We need a floor-standing robot arm with a friction spot joining gun, for suppliers who join aluminium car body panels. They're moving away from resistance welding, and their lines stop when a robot does, so easy service matters more to them than the last bit of price. Call it a middle-priced machine. We'd build 300 a year.

The sheets are about 3 mm thick together and lie in jigs about 1 m above the floor. The jigs only locate the panels; they can't take the press force. A spot needs 5,880 N at up to 4,500 rpm, up to 350 mm in from the panel's edge, and the gun has to open at least 80 mm to get over flanges. The arm must bring it to the panel at any angle, with 2.6 m of reach to the wrist centre and at least 140° of swing each way. Customers will hang other tools on it too, so give it an ISO 9409-1-160-6-M10 flange that carries 200 kg. The feet must fit a 1 m square, and the whole machine must stay under 1.8 t for the hall crane.

It works two shifts a day in a fenced cell with 400 V three-phase (10 kW on average), air at 6 bar, and dust and splashes, so IP54. The controller stands in its own cabinet and isn't part of this job. A fitter should change a worn joining tool with hand tools, and take the whole gun off without rewiring the arm. We have milling, turning, grinding, sheet metal, welding and paint in house, a gantry mill for big work, and the usual suppliers for castings, forgings, gears, heat treatment, plastics, rubber, electronics and drives.

# The design

## What the joint and the hall ask

Two loads set the machine. The gun squeezes the sheets with 5,880 N, and the jig may feel none of it. The arm must hold 200 kg at full stretch. I take the load's centre as 0.4 m beyond the flange and 0.15 m off its axis, which is 0.643 m from the bend axis. "Any angle" asks for six axes; pressing and spinning make eight.

## Layout

| Choice | Taken | Alternative | Why it loses |
|---|---|---|---|
| Press force | C-frame with anvil behind the sheets | Arm pushes from one side | The jig would carry 5,880 N |
| Elbow | Carrier kept level by a link rod | Elbow directly on the lower arm | The shoulder would hold over 12 kN m; its reducer peaks at 11.0 |
| Height | 900 mm stand | Base on the floor | At full reach, with the gun hanging down, the joint would lie 90 mm above the floor instead of 990 |
| Press screw | In line with the spindle | In the plane of the rails | 5,880 N × 0.137 m = 0.8 kN m on two rail blocks |

The shoulder sits 230 mm out and 650 mm above the stand. The lower arm is 1,130 mm long. The elbow axis lies 270 mm forward of its top pivot and 235 mm above, and the wrist centre is 1,350 mm further on. With the arm 76° forward, reach is 230 + 1,130 × sin 76° + 270 + 1,350 = 2,946 mm.

## The level elbow and its price

Because the carrier stays level, the shoulder lifts the upper arm's weight but not its moment. The rod takes that moment. Its pivots lie 420 mm behind and 60 mm above the arm's, so its lever shrinks to 160 mm at both ends of the shoulder's travel. About 7 kN m over 0.16 m is a pull of 44 kN at rest. Stopping the elbow there at its 12.25 kN m limit would nearly double it; the castings beside the pins are to be tested at that.

- Both rod bearings lie in one plane, so the pull has no side thrust.
- Each rod pin carries its bearing overhung. At the 50 mm seat's root the stress is 44,000 × 20 / 12,270 = 72 MPa at rest and up to twice that in such a stop, well under the 650 MPa or so at which tempered 42CrMo4 yields. But the model's corner there is sharp, so its radius and fatigue must be worked out before release.
- The carrier's tail is 45 mm thick between 58 mm rims, because the rod pulls beside it.

## What each axis needs and gets

Link masses are estimates, still to be weighed. "Holds" is motor torque through gearing and losses; "peak" is where the driver's current is limited.

| Axis | Needs at rest | Holds | Peak |
|---|---|---|---|
| Shoulder | 585 kg on the top pivot, plus arm and rod: 7.4 kN m | 9.4 | 11.0 |
| Elbow | 200 kg × 9.81 × 1.975 m, plus forearm and wrist: 5.6 kN m | 8.6 | 12.25 |
| Roll, bend | 200 kg × 9.81 × 0.643 m, plus wrist: 1.31 kN m | 1.34, 1.35 | 3.35, 2.5 |
| Twist | Load 0.15 m off the flange's axis: 0.29 kN m | 0.68 | 1.2 |
| Press | 5,880 N | 7,240 N | 9,000 N |

Swing is a matter of inertia. About 4,400 kg m² at full stretch under 7.84 kN m reaches 105°/s in about 1 s.

Two motor sizes serve all eight axes: 7.5 kW for the first three and 2 kW for the rest. The six arm axes have bought cycloidal reducers with their own main bearings. Swing, roll and twist use hollow ones, driven by spur gears, so that cables can pass. The twist drive runs beside the wrist centre for the same reason. Bending therefore also turns the twist belt, and the controller makes up for it.

## A gun that closes its own force

The throat is 389 mm from the spindle's axis to the frame's back. That back is an I-section about 105 mm deep and 70 mm wide, with an 18 mm web. Its bending moment is 5,880 N × 0.44 m = 2.6 kN m, and the stress about 32 MPa. The lower jaw's root, only 73 mm deep, bears about 40 MPa. Doubled by its inner corner, that is still under the 120 MPa or so that notched ductile iron endures. Strength is ample, but stiffness is not: the back alone lets the jaws open about 0.6 mm, which the plunge setting must include.

A 20 × 5 mm ball screw pushes the slide; 5,880 N asks 5.2 N m of a 6.4 N m motor. Three matched angular contact bearings take the thrust at the spindle's nose, two of them facing the plunge. The tail bearing can slide, so the spindle may grow as it warms.

The tool has a dished 10 mm shoulder and a pin 2 mm long, which leaves about 1 mm of a 3 mm stack beneath it. The pin's left-hand thread drives metal down, while the same rotation tightens the tool's right-hand stud.

## Pieces, materials and processes

At 300 a year, patterns pay for themselves on the hollow links, while hard moulds of this size would not.

| Pieces | Material | Process | What it asks of the shape |
|---|---|---|---|
| Stand | Mild steel S235 | Sawn box section and laser-cut plate, welded | Four pads faced to one plane afterwards, from 25 to 23 mm |
| Base, turret, lower arm, rod, carrier, spool, wrist body, C-frame, slide, press bracket | Ductile iron | Sand cast, milled | 3 mm stock on seats; flats and tooling holes for clamping |
| Elbow housing, roll case, forearm, gun body, belt covers | Aluminium A356 | Sand cast, milled | Keeps weight off the outer links |
| Gears, pinions, offset shaft | 16MnCr5 | Turned, hobbed, case hardened, ground | Free run-out for the hob |
| Pivot pins, spindle, trunnion, tool flange | 42CrMo4 | Turned | Bearing seats and shoulders in line |
| Cable tubes, spindle housing | Steel C45 | Turned | Ground track for each tube's lip seal |
| Joining tool, anvil | Stainless 420 | Turned, hardened | Cross hole for a bar |
| Hatch, guards, tray, gun cover | Mild steel, DC01 | Laser cut, some bent | Broken edges on tray and gun cover |

Motors, reducers, bearings, belts, mitre gears, screw, rails, seals and connectors are bought.

## Cables through a turning arm

The harness rises through an 80 mm bore in the swing axis, leaves by a window in the turret, and climbs beside the rod in a 56 mm sleeve. It arches over the carrier and passes the roll axis in a 44 mm bore. A 26 mm sleeve takes the gun's lines through the wrist's 33 mm bore. Those two motor leads and the air hose plug in at a junction box on the elbow and again on the gun, so the gun comes off and the worn length can be renewed alone.

## Assembly and service

1. Weld, face and paint the stand; bolt on the base, then the turret with its swing reducer.
2. Hang the lower arm between shoulder reducer and support pin; pin in the carrier, then add the rod.
3. Add elbow housing, roll drive, spool and forearm, which is bolted from inside.
4. Build the wrist on a bench and set it between the forearm's cheeks. Belts go on slack; the motors shift 2 mm each way to tension them.
5. Bolt on the gun's body with its frame, then build outward from the rails.

Bars through 6.6 mm cross holes in spindle and tool change the tool. Gear rooms have grease plugs, and reamed holes beside each arm axis take the gauge that sets its zero.

## Check against the brief

- **Payload 200 kg:** not shown yet with its centre 0.4 m beyond the flange and 0.15 m off its axis. Roll and bend then have only 2 to 3% in hand on estimated weights and losses. These must be measured, and both axes need more gearing or motor if they fall short. The tilting moments on the reducers' bearings are to be checked.
- **Two shifts:** to be tested. The shoulder, elbow and bend reducers are rated for mean torques of 4.4, 4.9 and 1.0 kN m, less than each holds at full stretch, so the cycle must include lighter poses. The ratings hold for 6,000 hours at 15 rpm, about a year and a half of two shifts without rest, so each reducer's life must be worked out from the cycle.
- **Reach 2.6 m:** met, 2,946 mm. **Swing 140°:** met, 160° each way.
- **Any angle:** to be tested. Roll and twist turn ±210° and bend ±125°, but beyond about 100° of bend the gun's cover can meet the forearm. The poses that the panels ask must be worked through, and the cover cut back or the bend limited to suit.
- **Joint at 1 m:** met, 990 mm at full reach with the gun hanging down.
- **Force 5,880 N, none on the jig:** the drive and the closed frame carry it; the arm must follow the frame's spring as the force builds, and what the jig still feels is to be tested.
- **4,500 rpm:** met by the gearing, with the motor at 5,625 of its 6,000 rpm. Torque at that speed and joint quality are to be tested.
- **350 mm from the edge:** met, 389 mm. **Opening 80 mm:** met, 100 mm.
- **Flange:** met, six M10 threads on a 160 mm circle. **Tool change:** met with two bars; the tool's 20 mm stud comes out within the 100 mm opening. **Gun off without rewiring:** met by its plugs, but the spindle's belt guard must come off first, because its brim stands in the driver's way to two of the four bolts.
- **Feet in 1 m:** met, 850 mm. **Under 1.8 t:** met by estimate, 1,515 kg.
- **400 V, 6 bar:** met; the windings need 340 V at most, and push-in air fittings commonly bear 10 bar. **10 kW average:** to be tested; the motors add up to 32.5 kW and cannot all work flat out.
- **IP54:** to be tested. **Middle price:** not costed. **Easy service:** not shown; changes of tool, belts and motors are to be timed.

Among the arm's axes only swing has a mechanical stop, a soft pin that bends in an overrun and is then renewed. The others rely on the controller. For shoulder and elbow that isn't enough: if it fails while someone teaches the arm inside the fence, the arm can strike them, and past the shoulder's travel the rod's pull climbs until something may break and drop the upper arm. The pendant, which has only a stop button so far, therefore needs a three-position enabling switch that cuts the drives and sets the brakes when let go or squeezed hard, because stops can't guard someone within that travel. Fixed stops just beyond the travel of both axes are missed, and the arm mustn't be released without them. Their seats and their give have to be worked out together. At 90°/s the 585 kg on the top pivot bring 0.9 kJ to the shoulder's stop, and at 100°/s the 200 kg load alone brings 1.2 kJ to the elbow's, both on top of the drives' push and of about 0.5 kJ in each motor's spinning rotor. Yet each degree that the shoulder's stop gives takes 7 mm from the rod's 160 mm lever, and the elbow's stop must bear on an aluminium housing. The model doesn't have these stops yet. The castings beside the rod's pins are also to be tested for a full-speed run into the stops, which can pull harder than the elbow's drive.

Still open: the shoulder pin's M12 screws clamp only 8 mm of flange, and the elbow pins' M8 only 6 mm, so they depend on thread locker. Thicker flanges with longer screws are needed, unless a sum of the preload they lose shows otherwise.

design.py (build123d, millimetres) builds the pieces and their assembly, and ends with product, the parts list, where each made piece names the folder of its shop programs. Its other words: bodies: what moves as one, the first standing still; joins: how the copies of a body hold; joints: a tree, each at 0 in the pose drawn; stops: copies that meet at the end of a range; loops: pins that close a linkage; couples: gears, screws, belts and cables; cables: drawn only; order: each copy with the way it comes from, and how far; show: about six seconds of the product at work; stands: false if it is held, hung or bolted down; mounted: what a wall, door or bench holds; yearly: how many are made in a year; spec: the ratings, loads, sizes and flows of such a product; drives: what moves each axis; tools: tool points with their payload. Part 1 of 5:

FILE: design.py
"""Six-axis parallel-link arm on a pedestal, with a friction spot joining gun."""

import functools
import math
from bisect import bisect
from collections import namedtuple
from itertools import accumulate

from build123d import *


def ring(count, pcd, start=0.0, centre=(0, 0)):
    """Points evenly spaced on a bolt circle."""
    turns = [math.radians(start + 360 * k / count) for k in range(count)]
    return [(centre[0] + pcd / 2 * math.cos(t), centre[1] + pcd / 2 * math.sin(t)) for t in turns]


def clusters(count, pcd, start, offsets, centre=(0, 0)):
    """Groups of points on a bolt circle."""
    return [p for offset in offsets for p in ring(count, pcd, start + offset, centre)]


def grid(across, along, centre=(0, 0)):
    """The four corners of a rectangle."""
    return [(centre[0] + a * across / 2, centre[1] + b * along / 2) for a, b in ((1, 1), (-1, 1), (-1, -1), (1, -1))]


def oblong(u0, u1, v0, v1, r=0):
    """A rectangle with round corners. An outline is a list of circles (u, v, r), anticlockwise, joined by tangents; r < 0 is hollow."""
    return [(u1 - r, v1 - r, r), (u0 + r, v1 - r, r), (u0 + r, v0 + r, r), (u1 - r, v0 + r, r)]


def centred(size, r, at=(0, 0)):
    return oblong(at[0] - size[0] / 2, at[0] + size[0] / 2, at[1] - size[1] / 2, at[1] + size[1] / 2, r)


def inset(outline, by):
    return [(u, v, r - by) for u, v, r in outline]


# A machined seat: the side that the tool comes from, its centre, diameter, floor and mouth.
# "face" is an open flat, "bore" has a wall, "fit" is a bore to H7 with a lead-in, "deep fit" one without, and "spigot" stays standing.
Seat = namedtuple("Seat", "kind side centre d floor mouth")
ORIGIN = (0, 0)
STOCK, DRAFT = 3, 1.5  # machining stock on castings, and their draft in degrees
LEAD_IN, TOOLING_D = 0.8, 6.6
EDGE_BREAK = 0.3  # on cut edges that a hand meets
SLIP = 0.06  # taken off a spigot or pin that slides into its bore
SNUG_HUB = 0.01  # taken off a motor's shaft, which a keyed hub slides onto
TIGHT = 0.012  # added to a shaft that is pressed into a bearing, k5; keyed hubs share it as a transition fit
DIAMOND_TIGHT = 0.035  # added to the shank of a diamond pin, u7, so that it cannot turn in any H7 hole
PIN_TIGHT = 0.05  # taken off the bore that holds the stop pin
SNUG = 0.02  # taken off the bore that holds a bearing, N7
PITCH = {3: 0.5, 4: 0.7, 5: 0.8, 6: 1, 8: 1.25, 10: 1.5, 12: 1.75, 16: 2, 20: 2.5}
CLEAR = {3: 3.4, 4: 4.5, 5: 5.5, 6: 6.6, 8: 9, 10: 11, 12: 13.5, 16: 17.5, 20: 22}
SINK = {4: 8.5, 5: 9.5, 6: 11, 8: 15, 10: 18, 12: 21, 16: 26, 20: 36}
WASHER = {10: (10.5, 20, 2), 12: (13, 24, 2.5)}  # ISO 7089: bore, outside, thickness
DOWEL_D, DOWEL_IN = 10, 10  # a dowel stands so deep in each of its two pieces
DIAMOND_LAND, DIAMOND_WAIST = 2.5, 7  # a diamond pin clocks a piece that a pilot or a round dowel centres; its head bears on two lands
ZERO_D, ZERO_DEPTH = 6, 8  # a reamed hole on each side of an axis takes the gauge that sets its zero

# ---------------------------------------------------------------- axes and pose
PEDESTAL_H = 900
SHOULDER = (230, 650)
LOWER_ARM = 1130
ROD_OFFSET = (-420, 60)  # from each pivot of the lower arm to that of the link rod
ROD_FOOT = (SHOULDER[0] + ROD_OFFSET[0], SHOULDER[1] + ROD_OFFSET[1])
ELBOW = (270, 235)  # axis 3 from the top pivot
FOREARM = 1350
WRIST = (FOREARM, 0)
FLANGE = 225
SWING, LEAN, DIP, ROLL, BEND, TWIST, PRESS = 6, -5, 37, 4, 72, 0, 20
STROKE = 100

# ---------------------------------------------------------------- bought drives, catalogue sizes
Motor = namedtuple("Motor", "side corner flange body brake encoder encoder_d spigot pcd screw shaft reach key")
BIG = Motor(176, 233, 18, 155, 45, 40, 96, 114.3, 200, 12, 35, 65, (10, 3.3))  # 7.5 kW, 48 N m
SMALL = Motor(100, 135, 10, 105, 35, 30, 76, 95, 115, 8, 19, 45, (6, 2.8))  # 2 kW, 6.4 N m

# Cycloidal reducers. Heights run from the output face toward the input.
# A diamond pin clocks each output. Torques in N m: for 6,000 hours at 15 rpm, and the most in starting and stopping.
Reducer = namedtuple("Reducer", "rim flange spigot length output bore case_m case_holes output_m output_holes dowel ratio rated peak")
RV1 = Reducer(444, (10, 56), 370, 105, 320, 120, 12, ring(16, 408, 11.25), 16, ring(12, 260, 15), (130, 0), 39, 3140, 7840)
RV2 = Reducer(370, (40, 70), 310, 86, 260, 58, 12, ring(16, 342, 11.25), 16, clusters(3, 210, 60, (-24, -8, 8, 24)), (-80, 0), 230, 4410, 11025)
RV3 = Reducer(325, (22, 46), 270, 104, 230, 54, 12, ring(16, 300, 11.25), 16, clusters(4, 184, 0, (-18, 0, 18)), (68, 0), 210, 4900, 12250)
RV4 = Reducer(288, (30, 60), 230, 90, 190, 70, 10, ring(12, 262, 15), 10, ring(12, 166, 15), (83, 0), 78, 1470, 3675)
RV5 = Reducer(196, (59, 79), 158, 62, 136, 28, 8, ring(12, 179, 15), 12, clusters(3, 110, 60, (-21, 0, 21)), (55, 0), 201, 1000, 2500)
RV6 = Reducer(224, (5, 40), 176, 70, 150, 56, 8, ring(12, 202, 15), 10, ring(12, 126, 15), (63, 0), 39, 490, 1225)
CORD = 2  # O-rings in the reducers' faces, squeezed by a quarter
PLUG_M, PLUG_DEPTH = 10, 13  # grease plugs, two to a gear room

# Hollow axes: the spur pair, the reducer's input hub, and the cable tube with its lip seal
Hollow = namedtuple("Hollow", "module teeth pinion width hub_d hub_at hub_m hub_holes tube tube_wall tube_length foot foot_m foot_holes seal")
HOLLOW1 = Hollow(2.5, 110, 24, 20, 170, 116, 8, ring(6, 146), 90, 5, 172, 160, 6, ring(4, 140, 45), (110, 12))
HOLLOW4 = Hollow(2, 64, 20, 18, 104, 103, 6, ring(6, 88), 50, 3, 146, 100, 5, ring(4, 85, 45), (62, 7))
HOLLOW6 = Hollow(2, 47, 17, 14, 84, 80, 4, ring(6, 70), 40, 3.5, 115, 82, 4, ring(4, 68, 45), (52, 7))
TUBE_FOOT, TUBE_PILOT, SEAL_CONE = 6, 5, (1.8, 5)  # the cone leads the lip on, DIN 3760
SHAFT_SEAL = (35, 7)  # on the fast shafts of the wrist
BACKLASH = 0.12
centres = lambda h: h.module * (h.teeth + h.pinion) / 2

Bearing = namedtuple("Bearing", "bore outside width")
PIVOT_BEARING = Bearing(50, 90, 28)  # 22210, sealed
ROD_BEARING = Bearing(50, 80, 40)  # NNF 5010: its two rows keep the rod from rolling
INPUT_BEARING = Bearing(20, 42, 12)  # 6004
SHAFT_BEARING = Bearing(20, 47, 20.6)  # 3204
CHEEK_BEARING = Bearing(90, 125, 18)  # 61918
SPINDLE_BEARING = Bearing(35, 62, 14)  # 7007 at the nose, 6007 at the tail
SCREW_BEARING = Bearing(15, 45, 25)  # ZKLN1545
housing_d = lambda bearing: bearing.outside - SNUG

BELT_PITCH, BELT_W, BELT_T, PULLEY_W = 5, 20, 1.7, 24  # HTD 5M
DRIVER_TEETH, DRIVEN_TEETH = 32, 40
pulley_r = lambda teeth: teeth * BELT_PITCH / (2 * math.pi) - 0.57
# Circlips to DIN 471: the groove's diameter and width, the ring's thickness and mean outside
Circlip = namedtuple("Circlip", "groove width thick outside")
CIRCLIPS = {20: Circlip(19, 1.3, 1.2, 23.4)}
LockNut = namedtuple("LockNut", "m pitch outside height")
SPINDLE_NUT, SCREW_NUT = LockNut(35, 1.5, 52, 8), LockNut(15, 1, 25, 8)  # KM 7 and ZM 15
MITRE_MODULE, MITRE_TEETH, MITRE_BACK, MITRE_BORE = 2, 20, 37, 12

# ---------------------------------------------------------------- pedestal (heights from its top)
PEDESTAL_W, LEG, LEG_WALL, BEAM, BEAM_WALL = 740, 150, 6, 140, 5
PAD, PAD_PLATE, PAD_T, FOOT, FOOT_T, GUSSET_T = 160, 25, 23, 260, 20, 8  # the four pads are faced to one plane after welding
LEG_AT = (PEDESTAL_W - LEG) / 2
LEG_LENGTH = PEDESTAL_H - PAD_T - FOOT_T
BEAM_LENGTH = PEDESTAL_W - 2 * LEG
BEAM_HEIGHTS = (-PAD_T - BEAM / 2, -740)
ANCHORS = [(100, 100), (-100, 100), (100, -100)]  # for M20 floor anchors
GUSSET = [(295, -92), (171, -92), (171, -170), (215, -222), (295, -222)]
NAME_PLATE, NAME_PLATE_T, NAME_PLATE_Z = (190, 46), 8, -128

# ---------------------------------------------------------------- base (heights from its mounting face)
BASE_BOLTS = [(345, 245), (245, 345), (-245, 345), (-345, 245), (-345, -245), (-245, -345), (245, -345), (345, -245)]
BASE_DOWELS, BASE_DOWEL = [(268, 268), (-268, -268)], (16, 40)
BASE_FLARE = [(400, 36), (340, 52), (295, 78), (260, 116), (228, 152), (212, 172)]
BASE_ROOM = [(318, 28), (280, 62), (244, 106), (212, 142), (190, 160)]
BASE_FLANK, FLANK_W = [(384, 36), (352, 62), (310, 100), (262, 140), (212, 172)], 370  # fuller between the feet
BASE_FOOT, BASE_RELIEF, DECK, DECK_UNDER, DECK_HOLE = 32, 12, 190, 162, 176
BOX_END, BOX_W = -540, 370
BOX_SIDE = [(-160, 22, 10), (-160, 158, 10), (-292, 200, -10), (-325, 205, 12), (BOX_END - STOCK + 3, 214, 3), (BOX_END - STOCK + 3, BASE_RELIEF + 3, 3)]
BOX_ROOM = [(-200, 38, 10), (-200, 142, 10), (-298, 183, -10), (-332, 189, 10), (-508, 189, 10), (-508, 38, 10)]
BOX_HUMP = [(-330, 190, 20), (-330, 262, 20), (-420, 262, 20), (-470, 190, 20)]
PANEL, PANEL_T, PANEL_Z = (350, 186), 4, 114
PANEL_HOLES = [(y, PANEL_Z + z) for y in (-164, -55, 55, 164) for z in (-83, 83)] + ring(2, 328, 0, (0, PANEL_Z))
SOCKETS, SOCKET_HOLES, SOCKET_CUT = [(-110, PANEL_Z), (-45, PANEL_Z)], (32, 103), (35, 86)  # Han 16B bulkhead housings
BOARD, BOARD_HOLES, BOARD_AT, STANDOFF = (110, 90), (100, 80), (68, PANEL_Z), 10
BOARD_PLUG, PANEL_OPENING, GASKET_T = (-44, 0), oblong(-150, 150, PANEL_Z - 70, PANEL_Z + 70, 15), 2
GASKET_GAP, AIR_INLET = 1.7, (-5, 62)
BOX_FLOOR, EARTH_AT, EARTH_X, TOOTHED_T = 28, (120, 60), -505, 0.7  # a bare boss for the earth wire
CLAMP_H, SLEEVE_D, WRIST_SLEEVE = 46, 56, 26
BULKHEAD, BULKHEAD_HOLE, BULKHEAD_AT = (-338, -324), 72, (-78, PANEL_Z)  # shuts the box off from the open underside
CELL_X, CELL_Y, HOLDER_PEGS = -12, 14, [(2.75, 6), (49.23, -6)]  # Keystone 2460 holders for AA cells
DECK_TOOLING, FOOT_TOOLING = ring(16, 356), grid(590, 590)
# The stop pin is soft: in an overrun it bends over at 110 to 150 kN and takes 5 kJ, the brakes take the rest, and it is renewed.
BUFFER_AT, BUFFER_Z, STOP_PIN, STOP_PIN_Z = (-265, 0), 196, (40, 112), 130
FRONT_SHELF_X, FRONT_PAD_X, FRONT_PAD_Z, FRONT_EYE = 276, 368, 104, (0, 64)  # M20 for a lifting eye
NECK_D, NECK_ANGLES, NECK_Z, NECK_BOSS = 2 * BASE_FLARE[-1][0], (-93, 26), 178, 8  # two screws blank the threads of the transport lock
BASE_SEATS = [
    Seat("face", "-Z", ORIGIN, 1000, 0, -STOCK),
    Seat("face", "Z", ORIGIN, 430, DECK + 5, DECK + 5 + STOCK),
    Seat("fit", "Z", ORIGIN, RV1.output, DECK, DECK + 5),
    Seat("bore", "Z", BUFFER_AT, 80, BUFFER_Z, BUFFER_Z + 10),
    Seat("fit", "Z", BUFFER_AT, STOP_PIN[0] - PIN_TIGHT, STOP_PIN_Z, BUFFER_Z),
    Seat("face", "-X", (0, PANEL_Z), 460, BOX_END, BOX_END - STOCK),
    Seat("bore", "-X", EARTH_AT, 30, EARTH_X, EARTH_X - STOCK),
]

# ---------------------------------------------------------------- turret
SKIRT_D, SKIRT_Z, TURRET_FLOOR, GEAR_ROOF = 592, 255, 356, 338
TURRET_FACE = DECK + RV1.flange[1]
APRON = ((262, oblong(-100, 262, -150, 110, 100)), (392, oblong(-130, 348, -330, 165, 60)))
NEAR_CHEEK_Y, FAR_CHEEK_Y, PIVOT_FACE = (-330, -288), (90, 160), -336
NEAR_CHEEK = [(-72, 398, 22), (303, 398, 22), (352, 470, -58), (328, 548, 16), (362, 622, -50), (*SHOULDER, 78), (135, 698, 14), (30, 735, -92), (*ROD_FOOT, 70)]
SADDLE, SADDLE_RIM = [(30, 735, 92), (-60, 850, 92)], 22  # a raised rim follows the hollow between the pivots
CABLE_WINDOW = [(0, 452, 54), (58, 452, 54)]
CHEEK_RIB, CHEEK_RIB_X = [(-305, 386, 0), (-250, 350, 0), (-140, 350, 0), (-305, 560, 0)], (-88, -62)  # braces the near cheek's rear foot against the rod's pull
FAR_CHEEK = [(0, 370, 30), (312, 392, 30), (*SHOULDER, 215)]
FAR_POCKET = [(14, 388, 18), (300, 404, 14), (*SHOULDER, -218), (28, 505, 10)]
MOTOR1_AT, MOTOR1_Z = (-centres(HOLLOW1), 0), 374
RV2_Y = 80  # output face
COVER2_HOLES = ring(8, 402, 22.5)
MOTOR2_Y = 206
SKIRT_TOOLING = [p for a in (60, 90, 120, 135, 215, 225, 300, 330) for p in ring(1, 510, a)]
CHEEK_TOOLING = ring(6, 120, 0, SHOULDER) + ring(6, 96, 0, ROD_FOOT)  # under the pins' flanges
DOG, DOG_T, DOG_HOLES = oblong(242, 286, -58, 58, 12), 25, [(264, -36), (264, 36)]  # meets the buffer 1 degree beyond each end of the swing
DOG_DOWEL_AT, DOG_DOWEL = (264, 0), (25, 45)  # takes the blow in shear
ZERO_PADS, ZERO_PAD_R, ZERO_PAD_Z = (-75, -133), 306, (344, 364)
TURRET_EYES, TURRET_EYE_Z = [(-152, -200), (-152, 200)], 376  # M20 for lifting eyes
RIM_POCKET, RIM_POCKET_X = (122, SHOULDER[1]), SHOULDER[0] + 207
GRIP_Z, GRIP_HOLES, SWING_PLUGS = TURRET_FLOOR + 8, ring(4, 124, 45), [(0, -140), (-125, 100)]
TURRET_CLAMP, CLAMP_HOLES = ((-118, 505), 115), 52  # place and slope; spacing of a clamp's screws

# Pivot pins: flange diameter, screw, screw holes, depth of the counterbore, length from flange to bearing, and the collar before the bearing
Pin = namedtuple("Pin", "flange screw holes sunk body collar bearing")
PIN_FLANGE, PIN_D, PIN_BODY, PIN_CONE, PIN_WASHER = 14, 70, 68, (0.8, 3), (58, 6)
SHOULDER_PIN = Pin(140, 12, ring(6, 108, 30), 6, PIN_BODY, (60, 4), PIVOT_BEARING)
ELBOW_PIN = Pin(150, 8, ring(8, 126, 22.5), 8, PIN_BODY, (60, 4), PIVOT_BEARING)
ROD_PIN = Pin(112, 8, ring(6, 90, 30), 4, 94, (58, 10), ROD_BEARING)
JACK_HOLES = ring(2, 96)  # two M8 screws draw a pin whose tip can't be reached
PIVOT_Y = PIVOT_FACE + PIN_BODY  # where the lower arm's bearing begins
ROD_Y = (PIVOT_FACE + ROD_PIN.body, PIVOT_FACE + ROD_PIN.body + ROD_BEARING.width)  # both bearings of the rod lie in this plane, so its pull has no side thrust
PIN_BOSSES = [(SHOULDER, 146, 60), (ROD_FOOT, 124, 70)]  # place, diameter, length
TURRET_SEATS = [
    Seat("bore", "-Z", ORIGIN, 472, TURRET_FACE, TURRET_FACE - STOCK),
    *[Seat("bore", "-Z", at, 84, TURRET_FACE, TURRET_FACE - STOCK) for at in (*DOG_HOLES, DOG_DOWEL_AT)],
    Seat("fit", "-Z", ORIGIN, RV1.spigot, DECK + RV1.length + 3, TURRET_FACE),
    Seat("fit", "-Z", ORIGIN, HOLLOW1.seal[0], GEAR_ROOF + 18, GEAR_ROOF),
    Seat("face", "Z", MOTOR1_AT, 250, MOTOR1_Z, MOTOR1_Z + STOCK),
    Seat("fit", "Z", MOTOR1_AT, BIG.spigot, MOTOR1_Z - 8, MOTOR1_Z),
    Seat("face", "Y", SHOULDER, 440, FAR_CHEEK_Y[1], FAR_CHEEK_Y[1] + STOCK),
    Seat("fit", "Y", SHOULDER, RV2.rim + 6, RV2_Y + RV2.flange[0], FAR_CHEEK_Y[1]),
    Seat("fit", "Y", SHOULDER, RV2.spigot, FAR_CHEEK_Y[0] - 1, RV2_Y + RV2.flange[0]),
    *[Seat("face", "-Y", at, 160, PIVOT_FACE, PIVOT_FACE - STOCK) for at in (SHOULDER, ROD_FOOT, TURRET_CLAMP[0])],
    *[Seat("fit", "-Y", at, PIN_D, PIVOT_FACE + length + 1, PIVOT_FACE) for at, _, length in PIN_BOSSES],
]
COVER2_T, COVER2_H, COVER2_TOOLING = 12, MOTOR2_Y - FAR_CHEEK_Y[1], ring(4, 402)
SHOULDER_PLUGS, SHOULDER_PLUG_H = ring(2, 282, 90), 41
COVER2_SEATS = [
    Seat("spigot", "-Z", ORIGIN, RV2.rim + 6 - 2 * SLIP, 0, -5 - STOCK),
    Seat("face", "-Z", ORIGIN, 400, -5, -5 - STOCK),
    Seat("face", "Z", ORIGIN, 270, COVER2_H, COVER2_H + STOCK),
    Seat("fit", "Z", ORIGIN, BIG.spigot, COVER2_H - 19, COVER2_H),
]

# ---------------------------------------------------------------- lower arm and link rod (rows: height, y from, y to, half depth, fullness)
ARM_ROWS = [(-162, -176, 70, 162, 6), (10, -178, 70, 162, 6), (95, -186, 64, 144, 6), (185, -206, 42, 120, 6), (285, -231, 8, 103, 6), (420, -260, -34, 90, 6),
            (550, -280, -58, 83, 6), (780, -310, -68, 73, 6), (950, -330, -70, 70, 6), (1040, -348, -72, 70, 6), (1130, -354, -74, 72, 6)]
ARM_WALL, HUB_D, DISH_D, EAR_D, FORK_ROOT = 14, 330, 250, 156, 165
TOP = (0, LOWER_ARM)
EARS_Y = (-362, -68)  # their outer faces
LUG_Y = (EARS_Y[0] + PIN_BODY, EARS_Y[1] - PIN_BODY)
HUB_TOOLING = clusters(3, 170, 0, (-14, 14))
ARM_SEATS = [
    Seat("face", "Y", ORIGIN, 340, RV2_Y + 4, RV2_Y + 4 + STOCK),
    Seat("fit", "Y", ORIGIN, RV2.output, RV2_Y, RV2_Y + 4),
    Seat("face", "Y", TOP, 164, EARS_Y[1], EARS_Y[1] + STOCK),
    Seat("fit", "Y", TOP, PIN_D, LUG_Y[1] + 5, EARS_Y[1]),
    Seat("face", "-Y", ORIGIN, 150, PIVOT_Y, PIVOT_Y - STOCK),
    Seat("fit", "-Y", ORIGIN, housing_d(PIVOT_BEARING), PIVOT_Y + PIVOT_BEARING.width, PIVOT_Y),
    Seat("face", "-Y", TOP, 164, EARS_Y[0], EARS_Y[0] - STOCK),
    Seat("fit", "-Y", TOP, PIN_D, LUG_Y[0] - 5, EARS_Y[0]),
]
# Each eye holds its bearing's outer ring between a shoulder and a screwed cap; a washer clamps the inner ring on its pin
EYE_D, EYE_FLATS, EYE_LIP, EYE_BORE = 120, 116, 8, 68
EYE_W = ROD_BEARING.width + 2 * EYE_LIP
ROD_EYES = [("Y", ORIGIN, ROD_Y[1] + EYE_LIP), ("-Y", TOP, ROD_Y[0] - EYE_LIP)]  # open side, centre and face
ROD_CAP_D, ROD_CAP_T, ROD_CAP_SEAT, ROD_CAP_HOLES = 114, 14, 7, ring(6, 96, 30)
ROD_SIDES, ROD_PARTING = (ROD_Y[0] - 4, ROD_Y[1] + 4), sum(ROD_Y) / 2
ROD_ROWS = [(z, -half, half, *ROD_SIDES, 5, ROD_PARTING) for z, half in ((20, 54), (130, 52), (300, 36), (830, 34), (1000, 43), (1100, 44))]
ROD_POCKET, ROD_LUG = [(6, 90, 24), (6, 104, 24)], [(28, 984, 12), (58, 1010, 6), (28, 1022, 10)]
ROD_CLAMPS = [((0, 335), -270), ((0, 800), -262)]
ROD_SEATS = [
    *[Seat("face", side, at, 130, y, y + way * STOCK) for (side, at, y), way in zip(ROD_EYES, (1, -1))],
    *[Seat("fit", side, at, housing_d(ROD_BEARING), floor, y) for (side, at, y), floor in zip(ROD_EYES, ROD_Y)],
    *[Seat("face", "-Y", at, 90, y, y - STOCK) for at, y in ROD_CLAMPS],
]

# ---------------------------------------------------------------- elbow carrier (from the top pivot)
CUP_D = 314
CARRIER = [(0, 0, 88), (215, -47, -125), (*ELBOW, CUP_D / 2), (-50, 225, 120), (-240, 185, 95), (*ROD_OFFSET, 64), (-205, -30, -92)]
CARRIER_POCKET = [(*ELBOW, 136), (0, 250, 62)]
CARRIER_Y, CARRIER_WALL = (-290, -150), 15
CARRIER_SLOPE = [(-125, -310, 0), (-125, -290, 0), (-345, -170, 0), (-520, -170, 0), (-520, -310, 0)]  # seen from above: room for the rod's eye
# The rod pulls beside the tail, so behind it the rims deepen and the web thickens toward the rod's boss; both seen from above
TAIL_Y, TAIL_WEB_Y = -112, -125
CARRIER_TAIL = [(-140, -160, 0), (-140, CARRIER_Y[1], 0), (-290, TAIL_Y + 2, 0), (-520, TAIL_Y + 2, 0), (-520, -160, 0)]
CARRIER_WEB = [(-235, -220, 0), (-335, TAIL_WEB_Y, 0), (-520, TAIL_WEB_Y, 0), (-520, -220, 0)]
CARRIER_HUB_D, CARRIER_RIBS, CARRIER_RIB_T = 160, [((-205, 69), (10, 168)), (ORIGIN, (65, 152))], 12  # they tie the pivot's boss and the lower rim to the motor's pocket
RV3_Y, MOTOR3_Y = -150, -180
REAR_LUG_Y = (ROD_Y[1] + 24, ROD_Y[1] + ROD_PIN.body)
CUP_HOLES_Y, CUP_PLUG_ANGLE, ELBOW_ZERO_ANGLE = -162, 31.5, -23  # the grease way runs between the reducer's bolts and the motor's
SLOPE_HOLES = [(-221, 169), (-201, 109), (-168, 104)]
CARRIER_TOOLING = [(-25, 250), (55, 215), (55, 285), (-110, 200), (-110, 130)]
CARRIER_CLAMP = ((-92, 298), 20)
CARRIER_SEATS = [
    Seat("face", "-Y", ORIGIN, 150, LUG_Y[0], LUG_Y[0] - STOCK),
    Seat("face", "-Y", CARRIER_CLAMP[0], 90, LUG_Y[0], LUG_Y[0] - STOCK),
    Seat("fit", "-Y", ORIGIN, housing_d(PIVOT_BEARING), LUG_Y[0] + PIVOT_BEARING.width, LUG_Y[0]),
    Seat("bore", "-Y", ELBOW, 240, MOTOR3_Y, MOTOR3_Y - STOCK),
    Seat("face", "Y", ROD_OFFSET, 130, REAR_LUG_Y[1], REAR_LUG_Y[1] + STOCK),
    Seat("fit", "Y", ROD_OFFSET, PIN_D, REAR_LUG_Y[0] - 1, REAR_LUG_Y[1]),
    Seat("face", "Y", ORIGIN, 150, LUG_Y[1], LUG_Y[1] + STOCK),
    Seat("fit", "Y", ORIGIN, housing_d(PIVOT_BEARING), LUG_Y[1] - PIVOT_BEARING.width, LUG_Y[1]),
    Seat("face", "Y", ELBOW, 290, RV3_Y + 3, RV3_Y + 3 + STOCK),
    Seat("fit", "Y", ELBOW, RV3.output, RV3_Y, RV3_Y + 3),
    Seat("fit", "Y", ELBOW, BIG.spigot, MOTOR3_Y - 1, RV3_Y),
]

# ---------------------------------------------------------------- elbow housing and roll axis (x along the forearm from axis 3)
ELBOW_ROWS = [(-150, -80, 95, -110, 120, 2.6, 0), (-60, -92, 125, -142, 152, 2.8, 0), (50, -98, 156, -156, 166, 3, 0), (150, -135, 162, -158, 168, 2.6, 0), (238, -160, 163, -160, 164, 2.1, 0)]
ELBOW_WALL, DRUM_D, ELBOW_FRONT, ELBOW_MOUTH = 12, 336, 255, 286
DRUM_Y = RV3_Y + RV3.flange[1]
CASE_HOLES, CASE_DOWEL, ELBOW_RING = ring(12, 310, 15), ring(1, 310, 30)[0], 40
ELBOW_PLUG = (0, RV3_Y + RV3.length + 13)  # under the drum, behind the reducer
ELBOW_EYE, ELBOW_EYE_Z = (8, -45), 192  # M16 for a lifting eye
SIDE_PADS_Y, ELBOW_ZERO, SIDE_HOLES_AT = -146, ring(1, 424, ELBOW_ZERO_ANGLE)[0], (194, 70)
ELBOW_PAD, ELBOW_PAD_Z = (175, 35), 182
ELBOW_PAD_HOLES = grid(60, 70, ELBOW_PAD)
CABLE_PORT, PORT_D, PORT_X = (26, 0), 56, -154
HATCH, HATCH_Y, HATCH_T = oblong(-10, 224, -70, 70, 20), 169, 2  # the roll motor comes out through it
HATCH_HOLES = [(x, z) for x in (24, 107, 190) for z in (-64, 64)]
ELBOW_SEATS = [
    Seat("bore", "-Y", ORIGIN, 344, DRUM_Y, DRUM_Y - 50),
    Seat("fit", "-Y", ORIGIN, RV3.spigot, RV3_Y + RV3.length + 2, DRUM_Y),
    Seat("face", "X", ORIGIN, 350, ELBOW_FRONT, ELBOW_FRONT + STOCK),
    Seat("fit", "X", ORIGIN, ELBOW_MOUTH, ELBOW_FRONT - 6, ELBOW_FRONT),
    Seat("face", "Z", ELBOW_PAD, 150, ELBOW_PAD_Z, ELBOW_PAD_Z + STOCK),
]
RV4_X = 405
MOTOR4_AT = (centres(HOLLOW4), 0)
CASE_H, CASE_WALL, CASE_FLANGE = RV4_X - RV4.flange[1] - ELBOW_FRONT, 20, 24
CASE_CORE, CASE_FLATS, CASE_TOOLING, ROLL_PLUG, ROLL_ZERO = 27, 276, ring(4, 312), (145, 40), (145, 60)
CASE_SEATS = [
    Seat("spigot", "-Z", ORIGIN, ELBOW_MOUTH - 2 * SLIP, 0, -4 - STOCK),
    Seat("face", "-Z", ORIGIN, 310, -4, -4 - STOCK),
    Seat("fit", "-Z", MOTOR4_AT, SMALL.spigot, 1, -4),
    Seat("bore", "-Z", MOTOR4_AT, 50, CASE_WALL + 1, 1),
    Seat("face", "Z", ORIGIN, 300, CASE_H, CASE_H + STOCK),
    Seat("fit", "Z", ORIGIN, RV4.spigot, CASE_H - 33, CASE_H),
    Seat("fit", "Z", ORIGIN, HOLLOW4.seal[0], CASE_WALL - HOLLOW4.seal[1], CASE_WALL),
]
MOTOR4_X = ELBOW_FRONT - 4
FOREARM_REAR, FOREARM_BORE = 655, 86
FOREARM_SEAT, FOREARM_FACING = FOREARM_REAR + 33, 138  # the forearm is bolted to the spool from inside, through its rear wall
SPOOL_L, SPOOL_D, SPOOL_FLANGE, SPOOL_NECK = FOREARM_REAR - RV4_X, 236, 20, 132
SPOOL_HOLES, SPOOL_DOWEL, SPOOL_FACING, SPOOL_ACCESS = ring(12, 110, 15), (83, 0), 147, 18
SPOOL_RIM, SPOOL_WAIST = SPOOL_D / 2 + STOCK, (SPOOL_FLANGE + 2, SPOOL_L - SPOOL_FLANGE - 2)
SPOOL_GROOVE = [(SPOOL_RIM + 0.7, SPOOL_WAIST[0]), (SPOOL_NECK / 2 + 5, SPOOL_WAIST[0]), (SPOOL_NECK / 2, SPOOL_WAIST[0] + 5),
                (SPOOL_NECK / 2, SPOOL_WAIST[1] - 5), (SPOOL_NECK / 2 + 5, SPOOL_WAIST[1]), (SPOOL_RIM + 0.7, SPOOL_WAIST[1])]
SPOOL_BORE = [(35, SPOOL_L + 5 + STOCK), (35, SPOOL_L - 30), (53, SPOOL_L - 48), (53, -4 - STOCK)]
SPOOL_SEATS = [
    Seat("face", "-Z", ORIGIN, 250, -4, -4 - STOCK),
    Seat("spigot", "-Z", ORIGIN, SPOOL_D, SPOOL_FLANGE + 3, -4),
    Seat("fit", "-Z", ORIGIN, RV4.output, 0, -4),
    Seat("face", "Z", ORIGIN, 100, SPOOL_L + 5, SPOOL_L + 5 + STOCK),
    Seat("spigot", "Z", ORIGIN, FOREARM_BORE - SLIP, SPOOL_L, SPOOL_L + 5),
    Seat("spigot", "Z", ORIGIN, SPOOL_D, SPOOL_L - SPOOL_FLANGE - 3, SPOOL_L),
]
COLLAR_T, COLLAR_SPAN, COLLAR_THREAD, COLLAR_ENDS = 2, 179, 10, (-4, SPOOL_L - 1)
COLLAR_HALVES = (0, 180)
COLLAR_SCREWS = [(angle, h) for angle in (-60, 60) for h in (9, SPOOL_L - 11)]
TRAY_X, TRAY_W, TRAY_T, TRAY_TAB, TRAY_SIDE = (135, 720), 110, 4, 84, 60
JUNCTION_AT, JUNCTION = (345, ELBOW_PAD[1]), (130, 84, 96)
JUNCTION_HOLES = grid(146, 50, JUNCTION_AT)

# ---------------------------------------------------------------- forearm
FOREARM_ROWS = [(FOREARM_REAR - STOCK, -124, 124, -122, 134, 2, 0), (695, -129, 130, -132, 150, (2.1, 2.4), 0), (770, -131, 134, -141, 163, (2.3, 6), 0),
                (900, -128, 136, -141, 170, (2.6, 7), 0), (1010, -124, 136, -136, 162, (2.7, 7), 0), (1098, -122, 134, -128, 112, (2.8, 6), 0)]
FOREARM_WALL, CHEEK_IN, CHEEK_OUT, COVER_H, COVER_WALL = 12, 116, 145, 35, 6
NEAR_COVER = [(750, -120, 20), (*WRIST, 112), (770, 1284, -1292), (742, -30, 20)]
FAR_COVER = [(872, -112, 20), (*WRIST, 82), (872, -12, 20)]
FAR_SIDE = [(775, -118, 24), (*WRIST, 118), (975, 30, 110), (790, 30, 50)]
NEAR_COVER_SCREWS = [(732.5, -75), (900, -126), (1130, -116), (1335, -105.5), (1424, 75), (1185, 47), (950, -2)]
FAR_COVER_SCREWS = [(858.5, -62), (1100, -102.5), (1425.5, 0), (1100, 36.5)]
WINDOW, WINDOW_TILT = [(850, 22, 58), (925, 30, 76), (1005, 52, 30)], 37
BELT5, BELT6, BELT8 = 1270, 1000, 480
belt_span = lambda length: (length - BELT_PITCH * (DRIVER_TEETH + DRIVEN_TEETH) / 2) / 2
MOTOR5_AT = (FOREARM - math.sqrt(belt_span(BELT5) ** 2 - 73**2), -73)
MOTOR6_AT = (FOREARM - math.sqrt(belt_span(BELT6) ** 2 - 62**2), -62)
PLATE, PLATE_T, PLATE_Y, PLATE_HOLES, TAKE_UP = (138, 102), 10, 125, (120, 56), 2  # a motor shifts so far each way, to slacken or tension its belt
PULLEY_Y, CHEEK_FLATS = 147, 226
RV5_Y, DRUM5_Y = -46, -66
INPUT_COVER_T, INPUT_BOSS, BEND_PLUGS = 18, (60, 21), ring(2, 116, 90)
WINDOW_LIP = [(849, 30, 11), (927, 32, 11)]
FOREARM_ZERO, FOREARM_ZERO_Y, BEND_ZERO = (672, 0), 127, (0, 96)
FOREARM_SEATS = [
    Seat("face", "-X", ORIGIN, 290, FOREARM_REAR, FOREARM_REAR - STOCK),
    Seat("fit", "-X", ORIGIN, FOREARM_BORE, FOREARM_REAR + 8, FOREARM_REAR),
    Seat("face", "-Y", (1090, 0), 820, -CHEEK_OUT, -CHEEK_OUT - STOCK),
    Seat("bore", "-Y", WRIST, RV5.rim + 1, RV5_Y - RV5.flange[0], -CHEEK_OUT),
    Seat("fit", "-Y", WRIST, RV5.spigot, DRUM5_Y + 1, RV5_Y - RV5.flange[0]),
    Seat("face", "Y", (1090, 0), 820, CHEEK_OUT, CHEEK_OUT + STOCK),
    Seat("fit", "Y", WRIST, housing_d(CHEEK_BEARING), CHEEK_OUT - 2 - CHEEK_BEARING.width, CHEEK_OUT),
]
PLATE_POCKETS = [(side, oblong(x - PLATE[0] / 2 - TAKE_UP - 0.5, x + PLATE[0] / 2 + TAKE_UP + 0.5, z - PLATE[1] / 2 - 1, z + PLATE[1] / 2 + 1, 8)) for side, (x, z) in (("-Y", MOTOR5_AT), ("Y", MOTOR6_AT))]
COVER_SEATS = [Seat("face", "-Z", (1090, 0), 820, 0, -STOCK)]

# ---------------------------------------------------------------- wrist (x along axis 6 from the wrist centre)
RV6_X = 205
WRIST_FRONT, WRIST_BACK, GEAR_FLOOR = RV6_X - RV6.flange[1], 119, 104
OFFSET = (centres(HOLLOW6), 0)  # the shaft that passes beside the wrist centre
OFFSET_BEARING_X, OFFSET_BOSS, TWIST_PLUGS = 80, 68, ring(2, 148, 90)
RETAINER_AT = (OFFSET_BEARING_X + SHAFT_BEARING.width + 3.1, 0)  # a set screw stands behind the offset shaft's bearing
LOBE_Y, LOBE_D, TRUNNION_SPIGOT, TRUNNION_L = (26, 112), 204, 56, 34
MITRE_PLUG, TWIST_ZERO = (0, 72), (140, 0)
TRUNNION_HOLES = ring(6, 73, 30)
CROSS_BEARING_Y = 110
WRIST_SEATS = [
    Seat("face", "X", ORIGIN, 240, WRIST_FRONT, WRIST_FRONT + STOCK),
    Seat("fit", "X", ORIGIN, RV6.spigot, RV6_X - RV6.length - 2, WRIST_FRONT),
    Seat("fit", "X", ORIGIN, HOLLOW6.seal[0], GEAR_FLOOR - HOLLOW6.seal[1], GEAR_FLOOR),
    Seat("deep fit", "X", OFFSET, housing_d(SHAFT_BEARING), OFFSET_BEARING_X, RV6_X - RV6.length - 2),
    Seat("fit", "-Y", ORIGIN, RV5.output, RV5_Y, RV5_Y - 3),
    Seat("bore", "Y", ORIGIN, 104, LOBE_Y[1], LOBE_Y[1] + STOCK),
    Seat("fit", "Y", ORIGIN, TRUNNION_SPIGOT, 39, LOBE_Y[1]),
]
# ISO 9409-1-160-6-M10
TOOL_D, TOOL_PILOT, TOOL_HOLES, TOOL_DOWEL = 200, 100, ring(6, 160), ring(12, 160)[3]

# ---------------------------------------------------------------- gun (from the tool flange: z toward the wrist, x toward the spindle; slide drawn back)
ADAPTER_H, ADAPTER_TOP, ADAPTER_HOLES, ADAPTER_DOWELS = 130, 18, ring(4, 168, 45), ring(2, 168, 90)
ADAPTER_OUTSIDE = [(98.5, -ADAPTER_H - STOCK), (101.5, STOCK), (54, STOCK), (53, 5 + STOCK)]
ADAPTER_SEATS = [
    Seat("face", "Z", ORIGIN, 120, 5, 5 + STOCK),
    Seat("spigot", "Z", ORIGIN, TOOL_PILOT - SLIP, 0, 5),
    Seat("face", "-Z", ORIGIN, 220, -ADAPTER_H, -ADAPTER_H - STOCK),
]
BODY_X, BODY_W, BODY_Z, BODY_WALL = (-112, 90), 244, (-490, -ADAPTER_H), 16
SIDE_PLATE, SIDE_PLATE_AT, SIDE_PLATE_T = (118, 286), (-8, -296), 2
SIDE_PLATE_HOLES = [(SIDE_PLATE_AT[0] + x, SIDE_PLATE_AT[1] + z) for x in (-52, 52) for z in (-132, 0, 132)]
CORNER_HOLES = grid(156, 336, (-22, -310))
LEAD_HOLE, LEAD_HOLE_D = (46, 30), 26  # beside the connector on the roof
HOOD_FRONT, HOOD_T, HOOD_R = 304, 2, 40
HOOD_TOP, HOOD_BOTTOM = -52, -514
HOOD_SIDE, HOOD_CORNER = [(178, HOOD_TOP), (68, -136), (68, -500), (250, HOOD_BOTTOM)], 4
HOOD_HOLES = [(80, z) for z in (-160, -315, -470)]
SPINDLE = (240, 0)
SPIN_MOTOR = (SPINDLE[0] - belt_span(BELT8), 0)
RAIL_Y, RAIL_Z, RAIL_L, BLOCK_Z, BLOCK_H = 84, -372, 220, -331, 30  # size 20 profile rails
RAIL_HOLES, BLOCK_HOLES = [(0, z) for z in (-90, -30, 30, 90)], grid(32, 36)
RAIL_W, BLOCK_W, RAIL_X = 20, 44, BODY_X[1] - 2
# The near rail is the master: it fits its groove, and its block stands against a shoulder of the slide
RAIL_GROOVES = [oblong(y - w / 2, y + w / 2, BODY_Z[0] - 15, RAIL_Z + RAIL_L / 2 + 10, 8) for y, w in ((-RAIL_Y, RAIL_W + SLIP), (RAIL_Y, RAIL_W + 1))]
BRACKET_HOLES, BRACKET_DOWELS = grid(192, 70, (0, -195)), ring(2, 192, 0, (0, -195))
FRAME_REAR_HOLES, FRAME_FLOOR_HOLES, FRAME_DOWEL = grid(36, 80, (0, -405)), [(-65, -18), (-65, 18)], (-30, 0)
BODY_WINDOW, BODY_STOCK = centred((88, 260), 14, SIDE_PLATE_AT), 5  # the draft leaves the stock thickest at the parting
BODY_SEATS = [
    Seat("face", "Z", ORIGIN, 360, BODY_Z[1], BODY_Z[1] + BODY_STOCK),
    Seat("face", "-Z", ORIGIN, 360, BODY_Z[0], BODY_Z[0] - BODY_STOCK),
    Seat("face", "X", (0, -310), 460, BODY_X[1], BODY_X[1] + BODY_STOCK),
    Seat("face", "-X", (0, -310), 460, BODY_X[0], BODY_X[0] - BODY_STOCK),
    Seat("face", "Y", (0, -310), 460, BODY_W / 2, BODY_W / 2 + STOCK),
    Seat("face", "-Y", (0, -310), 460, -BODY_W / 2, -BODY_W / 2 - STOCK),
]
PRESS_MOTOR_Z, SCREW_BEARING_Z, BRACKET_FOOT, BRACKET_KEEL = -218, -314, 18, -288
KEEPER_T, KEEPER_HOLES = 4, ring(4, 58)
BRACKET_SEATS = [
    Seat("face", "-X", (0, -195), 300, BODY_X[1], BODY_X[1] - STOCK),
    Seat("face", "Z", SPINDLE, 150, PRESS_MOTOR_Z, PRESS_MOTOR_Z + STOCK),
    Seat("fit", "Z", SPINDLE, SMALL.spigot, PRESS_MOTOR_Z - 5, PRESS_MOTOR_Z),
    Seat("bore", "Z", SPINDLE, 39, SCREW_BEARING_Z + SCREW_BEARING.width - 1, PRESS_MOTOR_Z - 5),
    Seat("face", "-Z", SPINDLE, 90, SCREW_BEARING_Z, SCREW_BEARING_Z - STOCK),
    Seat("fit", "-Z", SPINDLE, housing_d(SCREW_BEARING), SCREW_BEARING_Z + SCREW_BEARING.width, SCREW_BEARING_Z),
]
SCREW_D, SCREW_END, SCREW_LEAD, NUT_D, NUT_L, NUT_HOLES = 20, 12, 5, 36, 42, ring(4, 47, 45)
SHELF_Z, WING_X = (-378, SCREW_BEARING_Z - KEEPER_T - NUT_L), RAIL_X + BLOCK_H
QUILL_TOP, QUILL_L, QUILL_HEAD, QUILL_D, BELT_ROOM = SHELF_Z[0] + 3, 235, 104, 86, 39  # the housing's head is let into the slide
MOTOR_SEAT, MOTOR_SEAT_Z = oblong(0, SPIN_MOTOR[0] + PLATE[0] / 2 + TAKE_UP + 0.5, -57, 57, 10), SHELF_Z[1] - PLATE_T
WING_FACES = [oblong(*across, SHELF_Z[0] - 15, BLOCK_Z + 50, 10) for across in ((-RAIL_Y - BLOCK_W / 2, -58), (58, 125))]
QUILL_HOLES = clusters(2, 88, 90, (-20, 20))
SLIDE_SEATS = [
    Seat("face", "Z", SPINDLE, 120, SHELF_Z[1], SHELF_Z[1] + STOCK),
    Seat("fit", "Z", SPINDLE, NUT_D, SHELF_Z[1] - 6, SHELF_Z[1]),
    Seat("face", "-Z", (170, 0), 340, SHELF_Z[0], SHELF_Z[0] - STOCK),
    Seat("fit", "-Z", SPINDLE, QUILL_HEAD, QUILL_TOP, SHELF_Z[0]),
]
GUARD_X, GUARD_W, GUARD_BRIM, GUARD_DEPTH, GUARD_T, GUARD_HOLES = (58, 200), 80, 57, 32, 1.5, grid(22, 100, (179, 0))
NOSE_Z, CAP_T, CAP_SPIGOT, CAP_HOLES = QUILL_TOP - QUILL_L, 10, 3, ring(4, 74, 45)
SPINDLE_TOP, SPINDLE_END, TOOL_L = QUILL_TOP - 1, -680, 65
ANVIL_TOP, ANVIL_L = SPINDLE_END - TOOL_L - STROKE, 45
ANVIL_SEAT = ANVIL_TOP - ANVIL_L
FRAME_W, FRAME_WEB = 70, 18
FRAME = [(-176, -395, 72), (-186, -825, 72), (-120, -885, 72), (246, ANVIL_SEAT - 32, 24), (258, ANVIL_SEAT - 9, 12), (210, ANVIL_SEAT - 9, 12), (150, -860, -36), (-104, -838, -46),
         (-116, -598, -32), (150, -552, 14), (150, -530, 14), (60, -496, -20), (10, -497, 10), (-103, -481, -6), (-119, -335, 10)]
FRAME_TOOLING = [(-200, -455), (-200, -843), (-135, -530), (20, -530), (190, -925)]
FRAME_POCKETS = [
    [(-228, -472, 8), (-237, -826, 8), (-172, -826, 8), (-168, -472, 8)],
    [(-226, -438, 8), (-156, -438, 8), (-156, -346, 8), (-190, -388, 42)],
    [(-226, -860, 8), (-156, -916, 12), (-166, -860, 8)],
    [(-120, -936, 7), (150, -934, 6), (150, -915, 6), (-126, -905, 7)],
]


# ================================================================ modelling helpers
def spot(side, at, h):
    """The point at (u, v) across an axis, and h along it."""
    return Vector({"X": (h, at[0], at[1]), "Y": (at[0], h, at[1]), "Z": (at[0], at[1], h)}[side[-1]])


def sign(side):
    return -1 if side[0] == "-" else 1


def on(side, at=ORIGIN, h=0, turn=0):
    """The place of a piece whose own z points to that side."""
    return Location(Plane(spot(side, at, h), spot(side, (1, 0), 0), spot(side, ORIGIN, sign(side)))) * Rot(0, 0, turn)


def radial(angle, h, r):
    """A place on a wall that is round about z; its own z points outward."""
    return Rot(0, 0, angle) * on("X", (0, h), r)


def on_rim(centre, angle, y, r):
    """The same on a wall that is round about y."""
    return Pos(centre[0], y, centre[1]) * Rot(0, -angle, 0) * on("X", ORIGIN, r)


def tangents(outline):
    """For each circle of an outline: where the line before it arrives, the middle of its arc, and where the next line leaves."""
    normals = []
    for (u0, v0, r0), (u1, v1, r1) in zip(outline, outline[1:] + outline[:1]):
        normals.append(math.atan2(v1 - v0, u1 - u0) - math.acos((r0 - r1) / math.hypot(u1 - u0, v1 - v0)))
    arcs = []
    for (u, v, r), a, b in zip(outline, normals[-1:] + normals, normals):
        sweep = (b - a) % math.tau if r >= 0 else -((a - b) % math.tau)
        arcs.append([(u + r * math.cos(t), v + r * math.sin(t)) for t in (a, a + sweep / 2, b)])
    return arcs


def filleted(points, r):
    """The outline of a polygon, anticlockwise, with every corner rounded."""
    outline = []
    for before, corner, after in zip(points[-1:] + points, points, points[1:] + points[:1]):
        a, b = (Vector(before) - Vector(corner)).normalized(), (Vector(after) - Vector(corner)).normalized()
        centre = Vector(corner) + (a + b) * (r / abs(a.cross(b).Z))
        outline.append((centre.X, centre.Y, math.copysign(r, b.cross(a).Z)))
    return outline


def sketch(side, outline, h):
    """The face inside an outline."""
    arcs, edges = [[spot(side, p, h) for p in arc] for arc in tangents(outline)], []
    for arc, following in zip(arcs, arcs[1:] + arcs[:1]):
        if (arc[0] - arc[2]).length > 1e-6:
            edges.append(Edge.make_three_point_arc(*arc))
        edges.append(Edge.make_line(arc[2], following[0]))
    return Face(Wire(edges))


def softened(solid, side, edge):
    """Rounds the rims of a prism: edge is one radius, or one for the low and one for the high end."""
    for end, radius in zip((0, -1), edge if isinstance(edge, tuple) else (edge, edge)):
        if radius:
            solid = solid.fillet(radius, solid.faces().sort_by(getattr(Axis, side[-1]))[end].edges())
    return solid


def slab(side, outline, h0, h1, edge=0):
    return softened(Solid.extrude(sketch(side, outline, h0), spot(side, ORIGIN, h1 - h0)), side, edge)


def disc(side, at, d, h0, h1, edge=0):
    start = Plane(spot(side, at, min(h0, h1)), spot(side, (1, 0), 0), spot(side, ORIGIN, 1))
    return softened(Solid.make_cylinder(d / 2, abs(h1 - h0), start), side, edge)


def tapered(side, outline, h0, h1, edge=0, draft=DRAFT):
    """A prism that narrows from h0 to h1, where its rim may be rounded. One circle gives a cone."""
    if len(outline) == 1:
        (*at, r), high = outline[0], abs(h1 - h0)
        solid = Solid.make_cone(r, r - high * math.tan(math.radians(draft)), high).moved(on("-" * (h1 < h0) + side, at, h0))
    else:
        face, along = sketch(side, outline, h0), spot(side, ORIGIN, h1 - h0)
        solid = Solid.extrude_taper(face if face.normal_at().dot(along) > 0 else -face, along, draft)
    return softened(solid, side, (0, edge) if h1 > h0 else (edge, 0))


def parted(side, outline, h0, parting, h1, edge=(0, 0), draft=DRAFT):
    """A prism that narrows both ways from the mould's parting."""
    return tapered(side, outline, parting, h0, edge[0], draft) + tapered(side, outline, parting, h1, edge[1], draft)


def polygon(points):
    """A lathe section of (radius, height) points."""
    return Face(Wire.make_polygon([(r, 0, h) for r, h in points]))


def flare(curve, bottom, top, rim):
    """A round body with a smooth flank."""
    flank = Edge.make_spline([(r, 0, h) for r, h in curve])
    corners = [curve[-1], (curve[-1][0], top), (0, top), (0, bottom), (rim, bottom), (rim, curve[0][1]), curve[0]]
    corners = [p for p, q in zip(corners, [None] + corners) if p != q]
    lines = [Edge.make_line((a[0], 0, a[1]), (b[0], 0, b[1])) for a, b in zip(corners, corners[1:])]
    return Solid.revolve(Face(Wire([flank, *lines])), 360, Axis.Z)


def cut(*solids):
    add(list(solids), mode=Mode.SUBTRACT)


def drill(side, points, d, h0, h1):
    cut(*[disc(side, p, d, h0, h1) for p in points])


def tap(side, points, m, face, depth, through=False):
    """Tapped holes; a blind one is drilled three pitches deeper."""
    drill(side, points, m, face + sign(side) * LEAD_IN, face - sign(side) * depth)
    if not through:
        drill(side, points, round(m - PITCH[m] + 0.01, 1), face, face - sign(side) * (depth + 3 * PITCH[m]))


def reamer_drill(d):
    return d - (0.2 if d <= 13 else 0.5)


def dowel_holes(side, points, d, face, depth):
    """Reamed holes, drilled 1 mm deeper."""
    drill(side, points, d, face + sign(side) * LEAD_IN, face - sign(side) * depth)
    drill(side, points, reamer_drill(d), face, face - sign(side) * (depth + 1))


def dowel_seats(side, points, face):
    dowel_holes(side, points, DOWEL_D, face, DOWEL_IN + 1)


def zero_holes(side, points, face):
    dowel_holes(side, points, ZERO_D, face, ZERO_DEPTH)

def grease_ways(side, points, face, length):
    """Each has a plug's thread at its mouth."""
    tap(side, points, PLUG_M, face, PLUG_DEPTH)
    drill(side, points, PLUG_M - PITCH[PLUG_M], face - sign(side) * PLUG_DEPTH, face - sign(side) * length)


def slanted(places, holes, *sizes, **more):
    """One of the holes at each place on a round or slanted face."""
    with Locations(*places):
        holes("Z", [ORIGIN], *sizes, **more)


def tooling_holes(side, points, face, depth):
    """They hold a large casting on the machine's table."""
    drill(side, points, TOOLING_D, face, face - sign(side) * depth)


def sink_d(m, washer=False):
    return WASHER[m][1] + 2 if washer else SINK[m]


def screw_holes(side, points, m, seat, far, sunk=0, washer=False):
    """Clearance holes from the heads' seat to the far face, counterbored where the heads are sunk."""
    drill(side, points, CLEAR[m], seat, far)
    if sunk:
        drill(side, points, sink_d(m, washer), seat, seat + sign(side) * sunk)


def machine(seats):
    """Cuts a casting's seats."""
    for s in seats:
        up, r = sign(s.side), s.d / 2
        deep = abs(s.mouth - s.floor)
        if s.kind == "spigot":
            profile = [(r, 0), (r + 80, 0), (r + 80, deep + STOCK + 1), (r, deep + STOCK + 1)]
        elif s.kind == "fit":
            profile = [(0, 0), (r, 0), (r, deep - LEAD_IN), (r + LEAD_IN, deep), (0, deep)]
        else:
            profile = [(0, 0), (r, 0), (r, deep + 1), (0, deep + 1)]
        cut(Solid.revolve(polygon(profile), 360, Axis.Z).moved(on(s.side, s.centre, s.floor)))


def moved(points, to):
    return [(u + to[0], v + to[1]) for u, v in points]


def clamp_holes(at, slope):
    return ring(2, CLAMP_HOLES, slope, at)


def motor_holes(motor, at=ORIGIN):
    return ring(4, motor.pcd, 45, at)


def gear_outline(module, teeth, h):
    """Involute teeth, 20 degrees, the first on +x."""
    pitch = module * teeth / 2
    base, tip, root = pitch * math.cos(math.radians(20)), pitch + module, pitch - 1.25 * module
    roll = lambda r: math.tan(a := math.acos(min(1, base / r))) - a
    half = lambda r: (math.pi * module / 2 - BACKLASH) / (2 * pitch) + roll(pitch) - roll(r)
    at = lambda r, a: Vector(r * math.cos(a), r * math.sin(a), h)
    start, edges = max(base, root), []
    for k in range(teeth):
        mid, radii = math.tau * k / teeth, (start, (start + tip) / 2, tip)
        rising, falling = [at(r, mid - half(r)) for r in radii], [at(r, mid + half(r)) for r in radii[::-1]]
        gap = [at(root, mid + half(start)), at(root, mid + math.tau / teeth - half(start))]
        edges += [Edge.make_three_point_arc(*rising), Edge.make_line(rising[2], falling[0]), Edge.make_three_point_arc(*falling), Edge.make_line(*gap)]
        if start > root:
            edges += [Edge.make_line(falling[2], gap[0]), Edge.make_line(gap[1], at(start, mid + math.tau / teeth - half(start)))]
    return Face(Wire(edges))


def cut_teeth(module, teeth, h0, h1):
    cut(disc("Z", ORIGIN, module * (teeth + 2) + 2, h0, h1) - Solid.extrude(gear_outline(module, teeth, h0), (0, 0, h1 - h0)))


def keyway(bore, key, h0, h1):
    return slab("Z", oblong(0, bore / 2 + key[1], -key[0] / 2, key[0] / 2), h0, h1)


# Sculpted links are lofted through rows (x, y0, y1, z0, z1, fullness, height of the widest line).
def section(x, y0, y1, z0, z1, n, mid, slope):
    y, half, edges = (y0 + y1) / 2, (y1 - y0) / 2, []
    for high, power in zip((z1 - mid, z0 - mid), n):
        lean = min(slope * abs(high), 0.6 * half)
        turns = [k * math.pi / 400 for k in range(401)]
        rise = [abs(math.sin(t)) ** (2 / power) if 0 < k < 400 else 0 for k, t in enumerate(turns)]
        fine = [Vector(x, y + (half - lean * r) * math.copysign(abs(math.cos(t)) ** (2 / power), math.cos(t)), mid + high * r) for t, r in zip(turns, rise)]
        run = [0, *accumulate((b - a).length for a, b in zip(fine, fine[1:]))]
        spots = [(bisect(run, s := run[-1] * k / 12) - 1, s) for k in range(1, 12)]
        points = [fine[0], *(fine[i] + (fine[i + 1] - fine[i]) * ((s - run[i]) / (run[i + 1] - run[i])) for i, s in spots), fine[-1]]
        ways = [Vector(0, -lean, way * high).normalized() * (run[-1] / 12) for way in (1, -1)]
        edges.append(Edge.make_spline(points, ways, parameters=list(range(13)), scale=False))
    return Wire(edges)
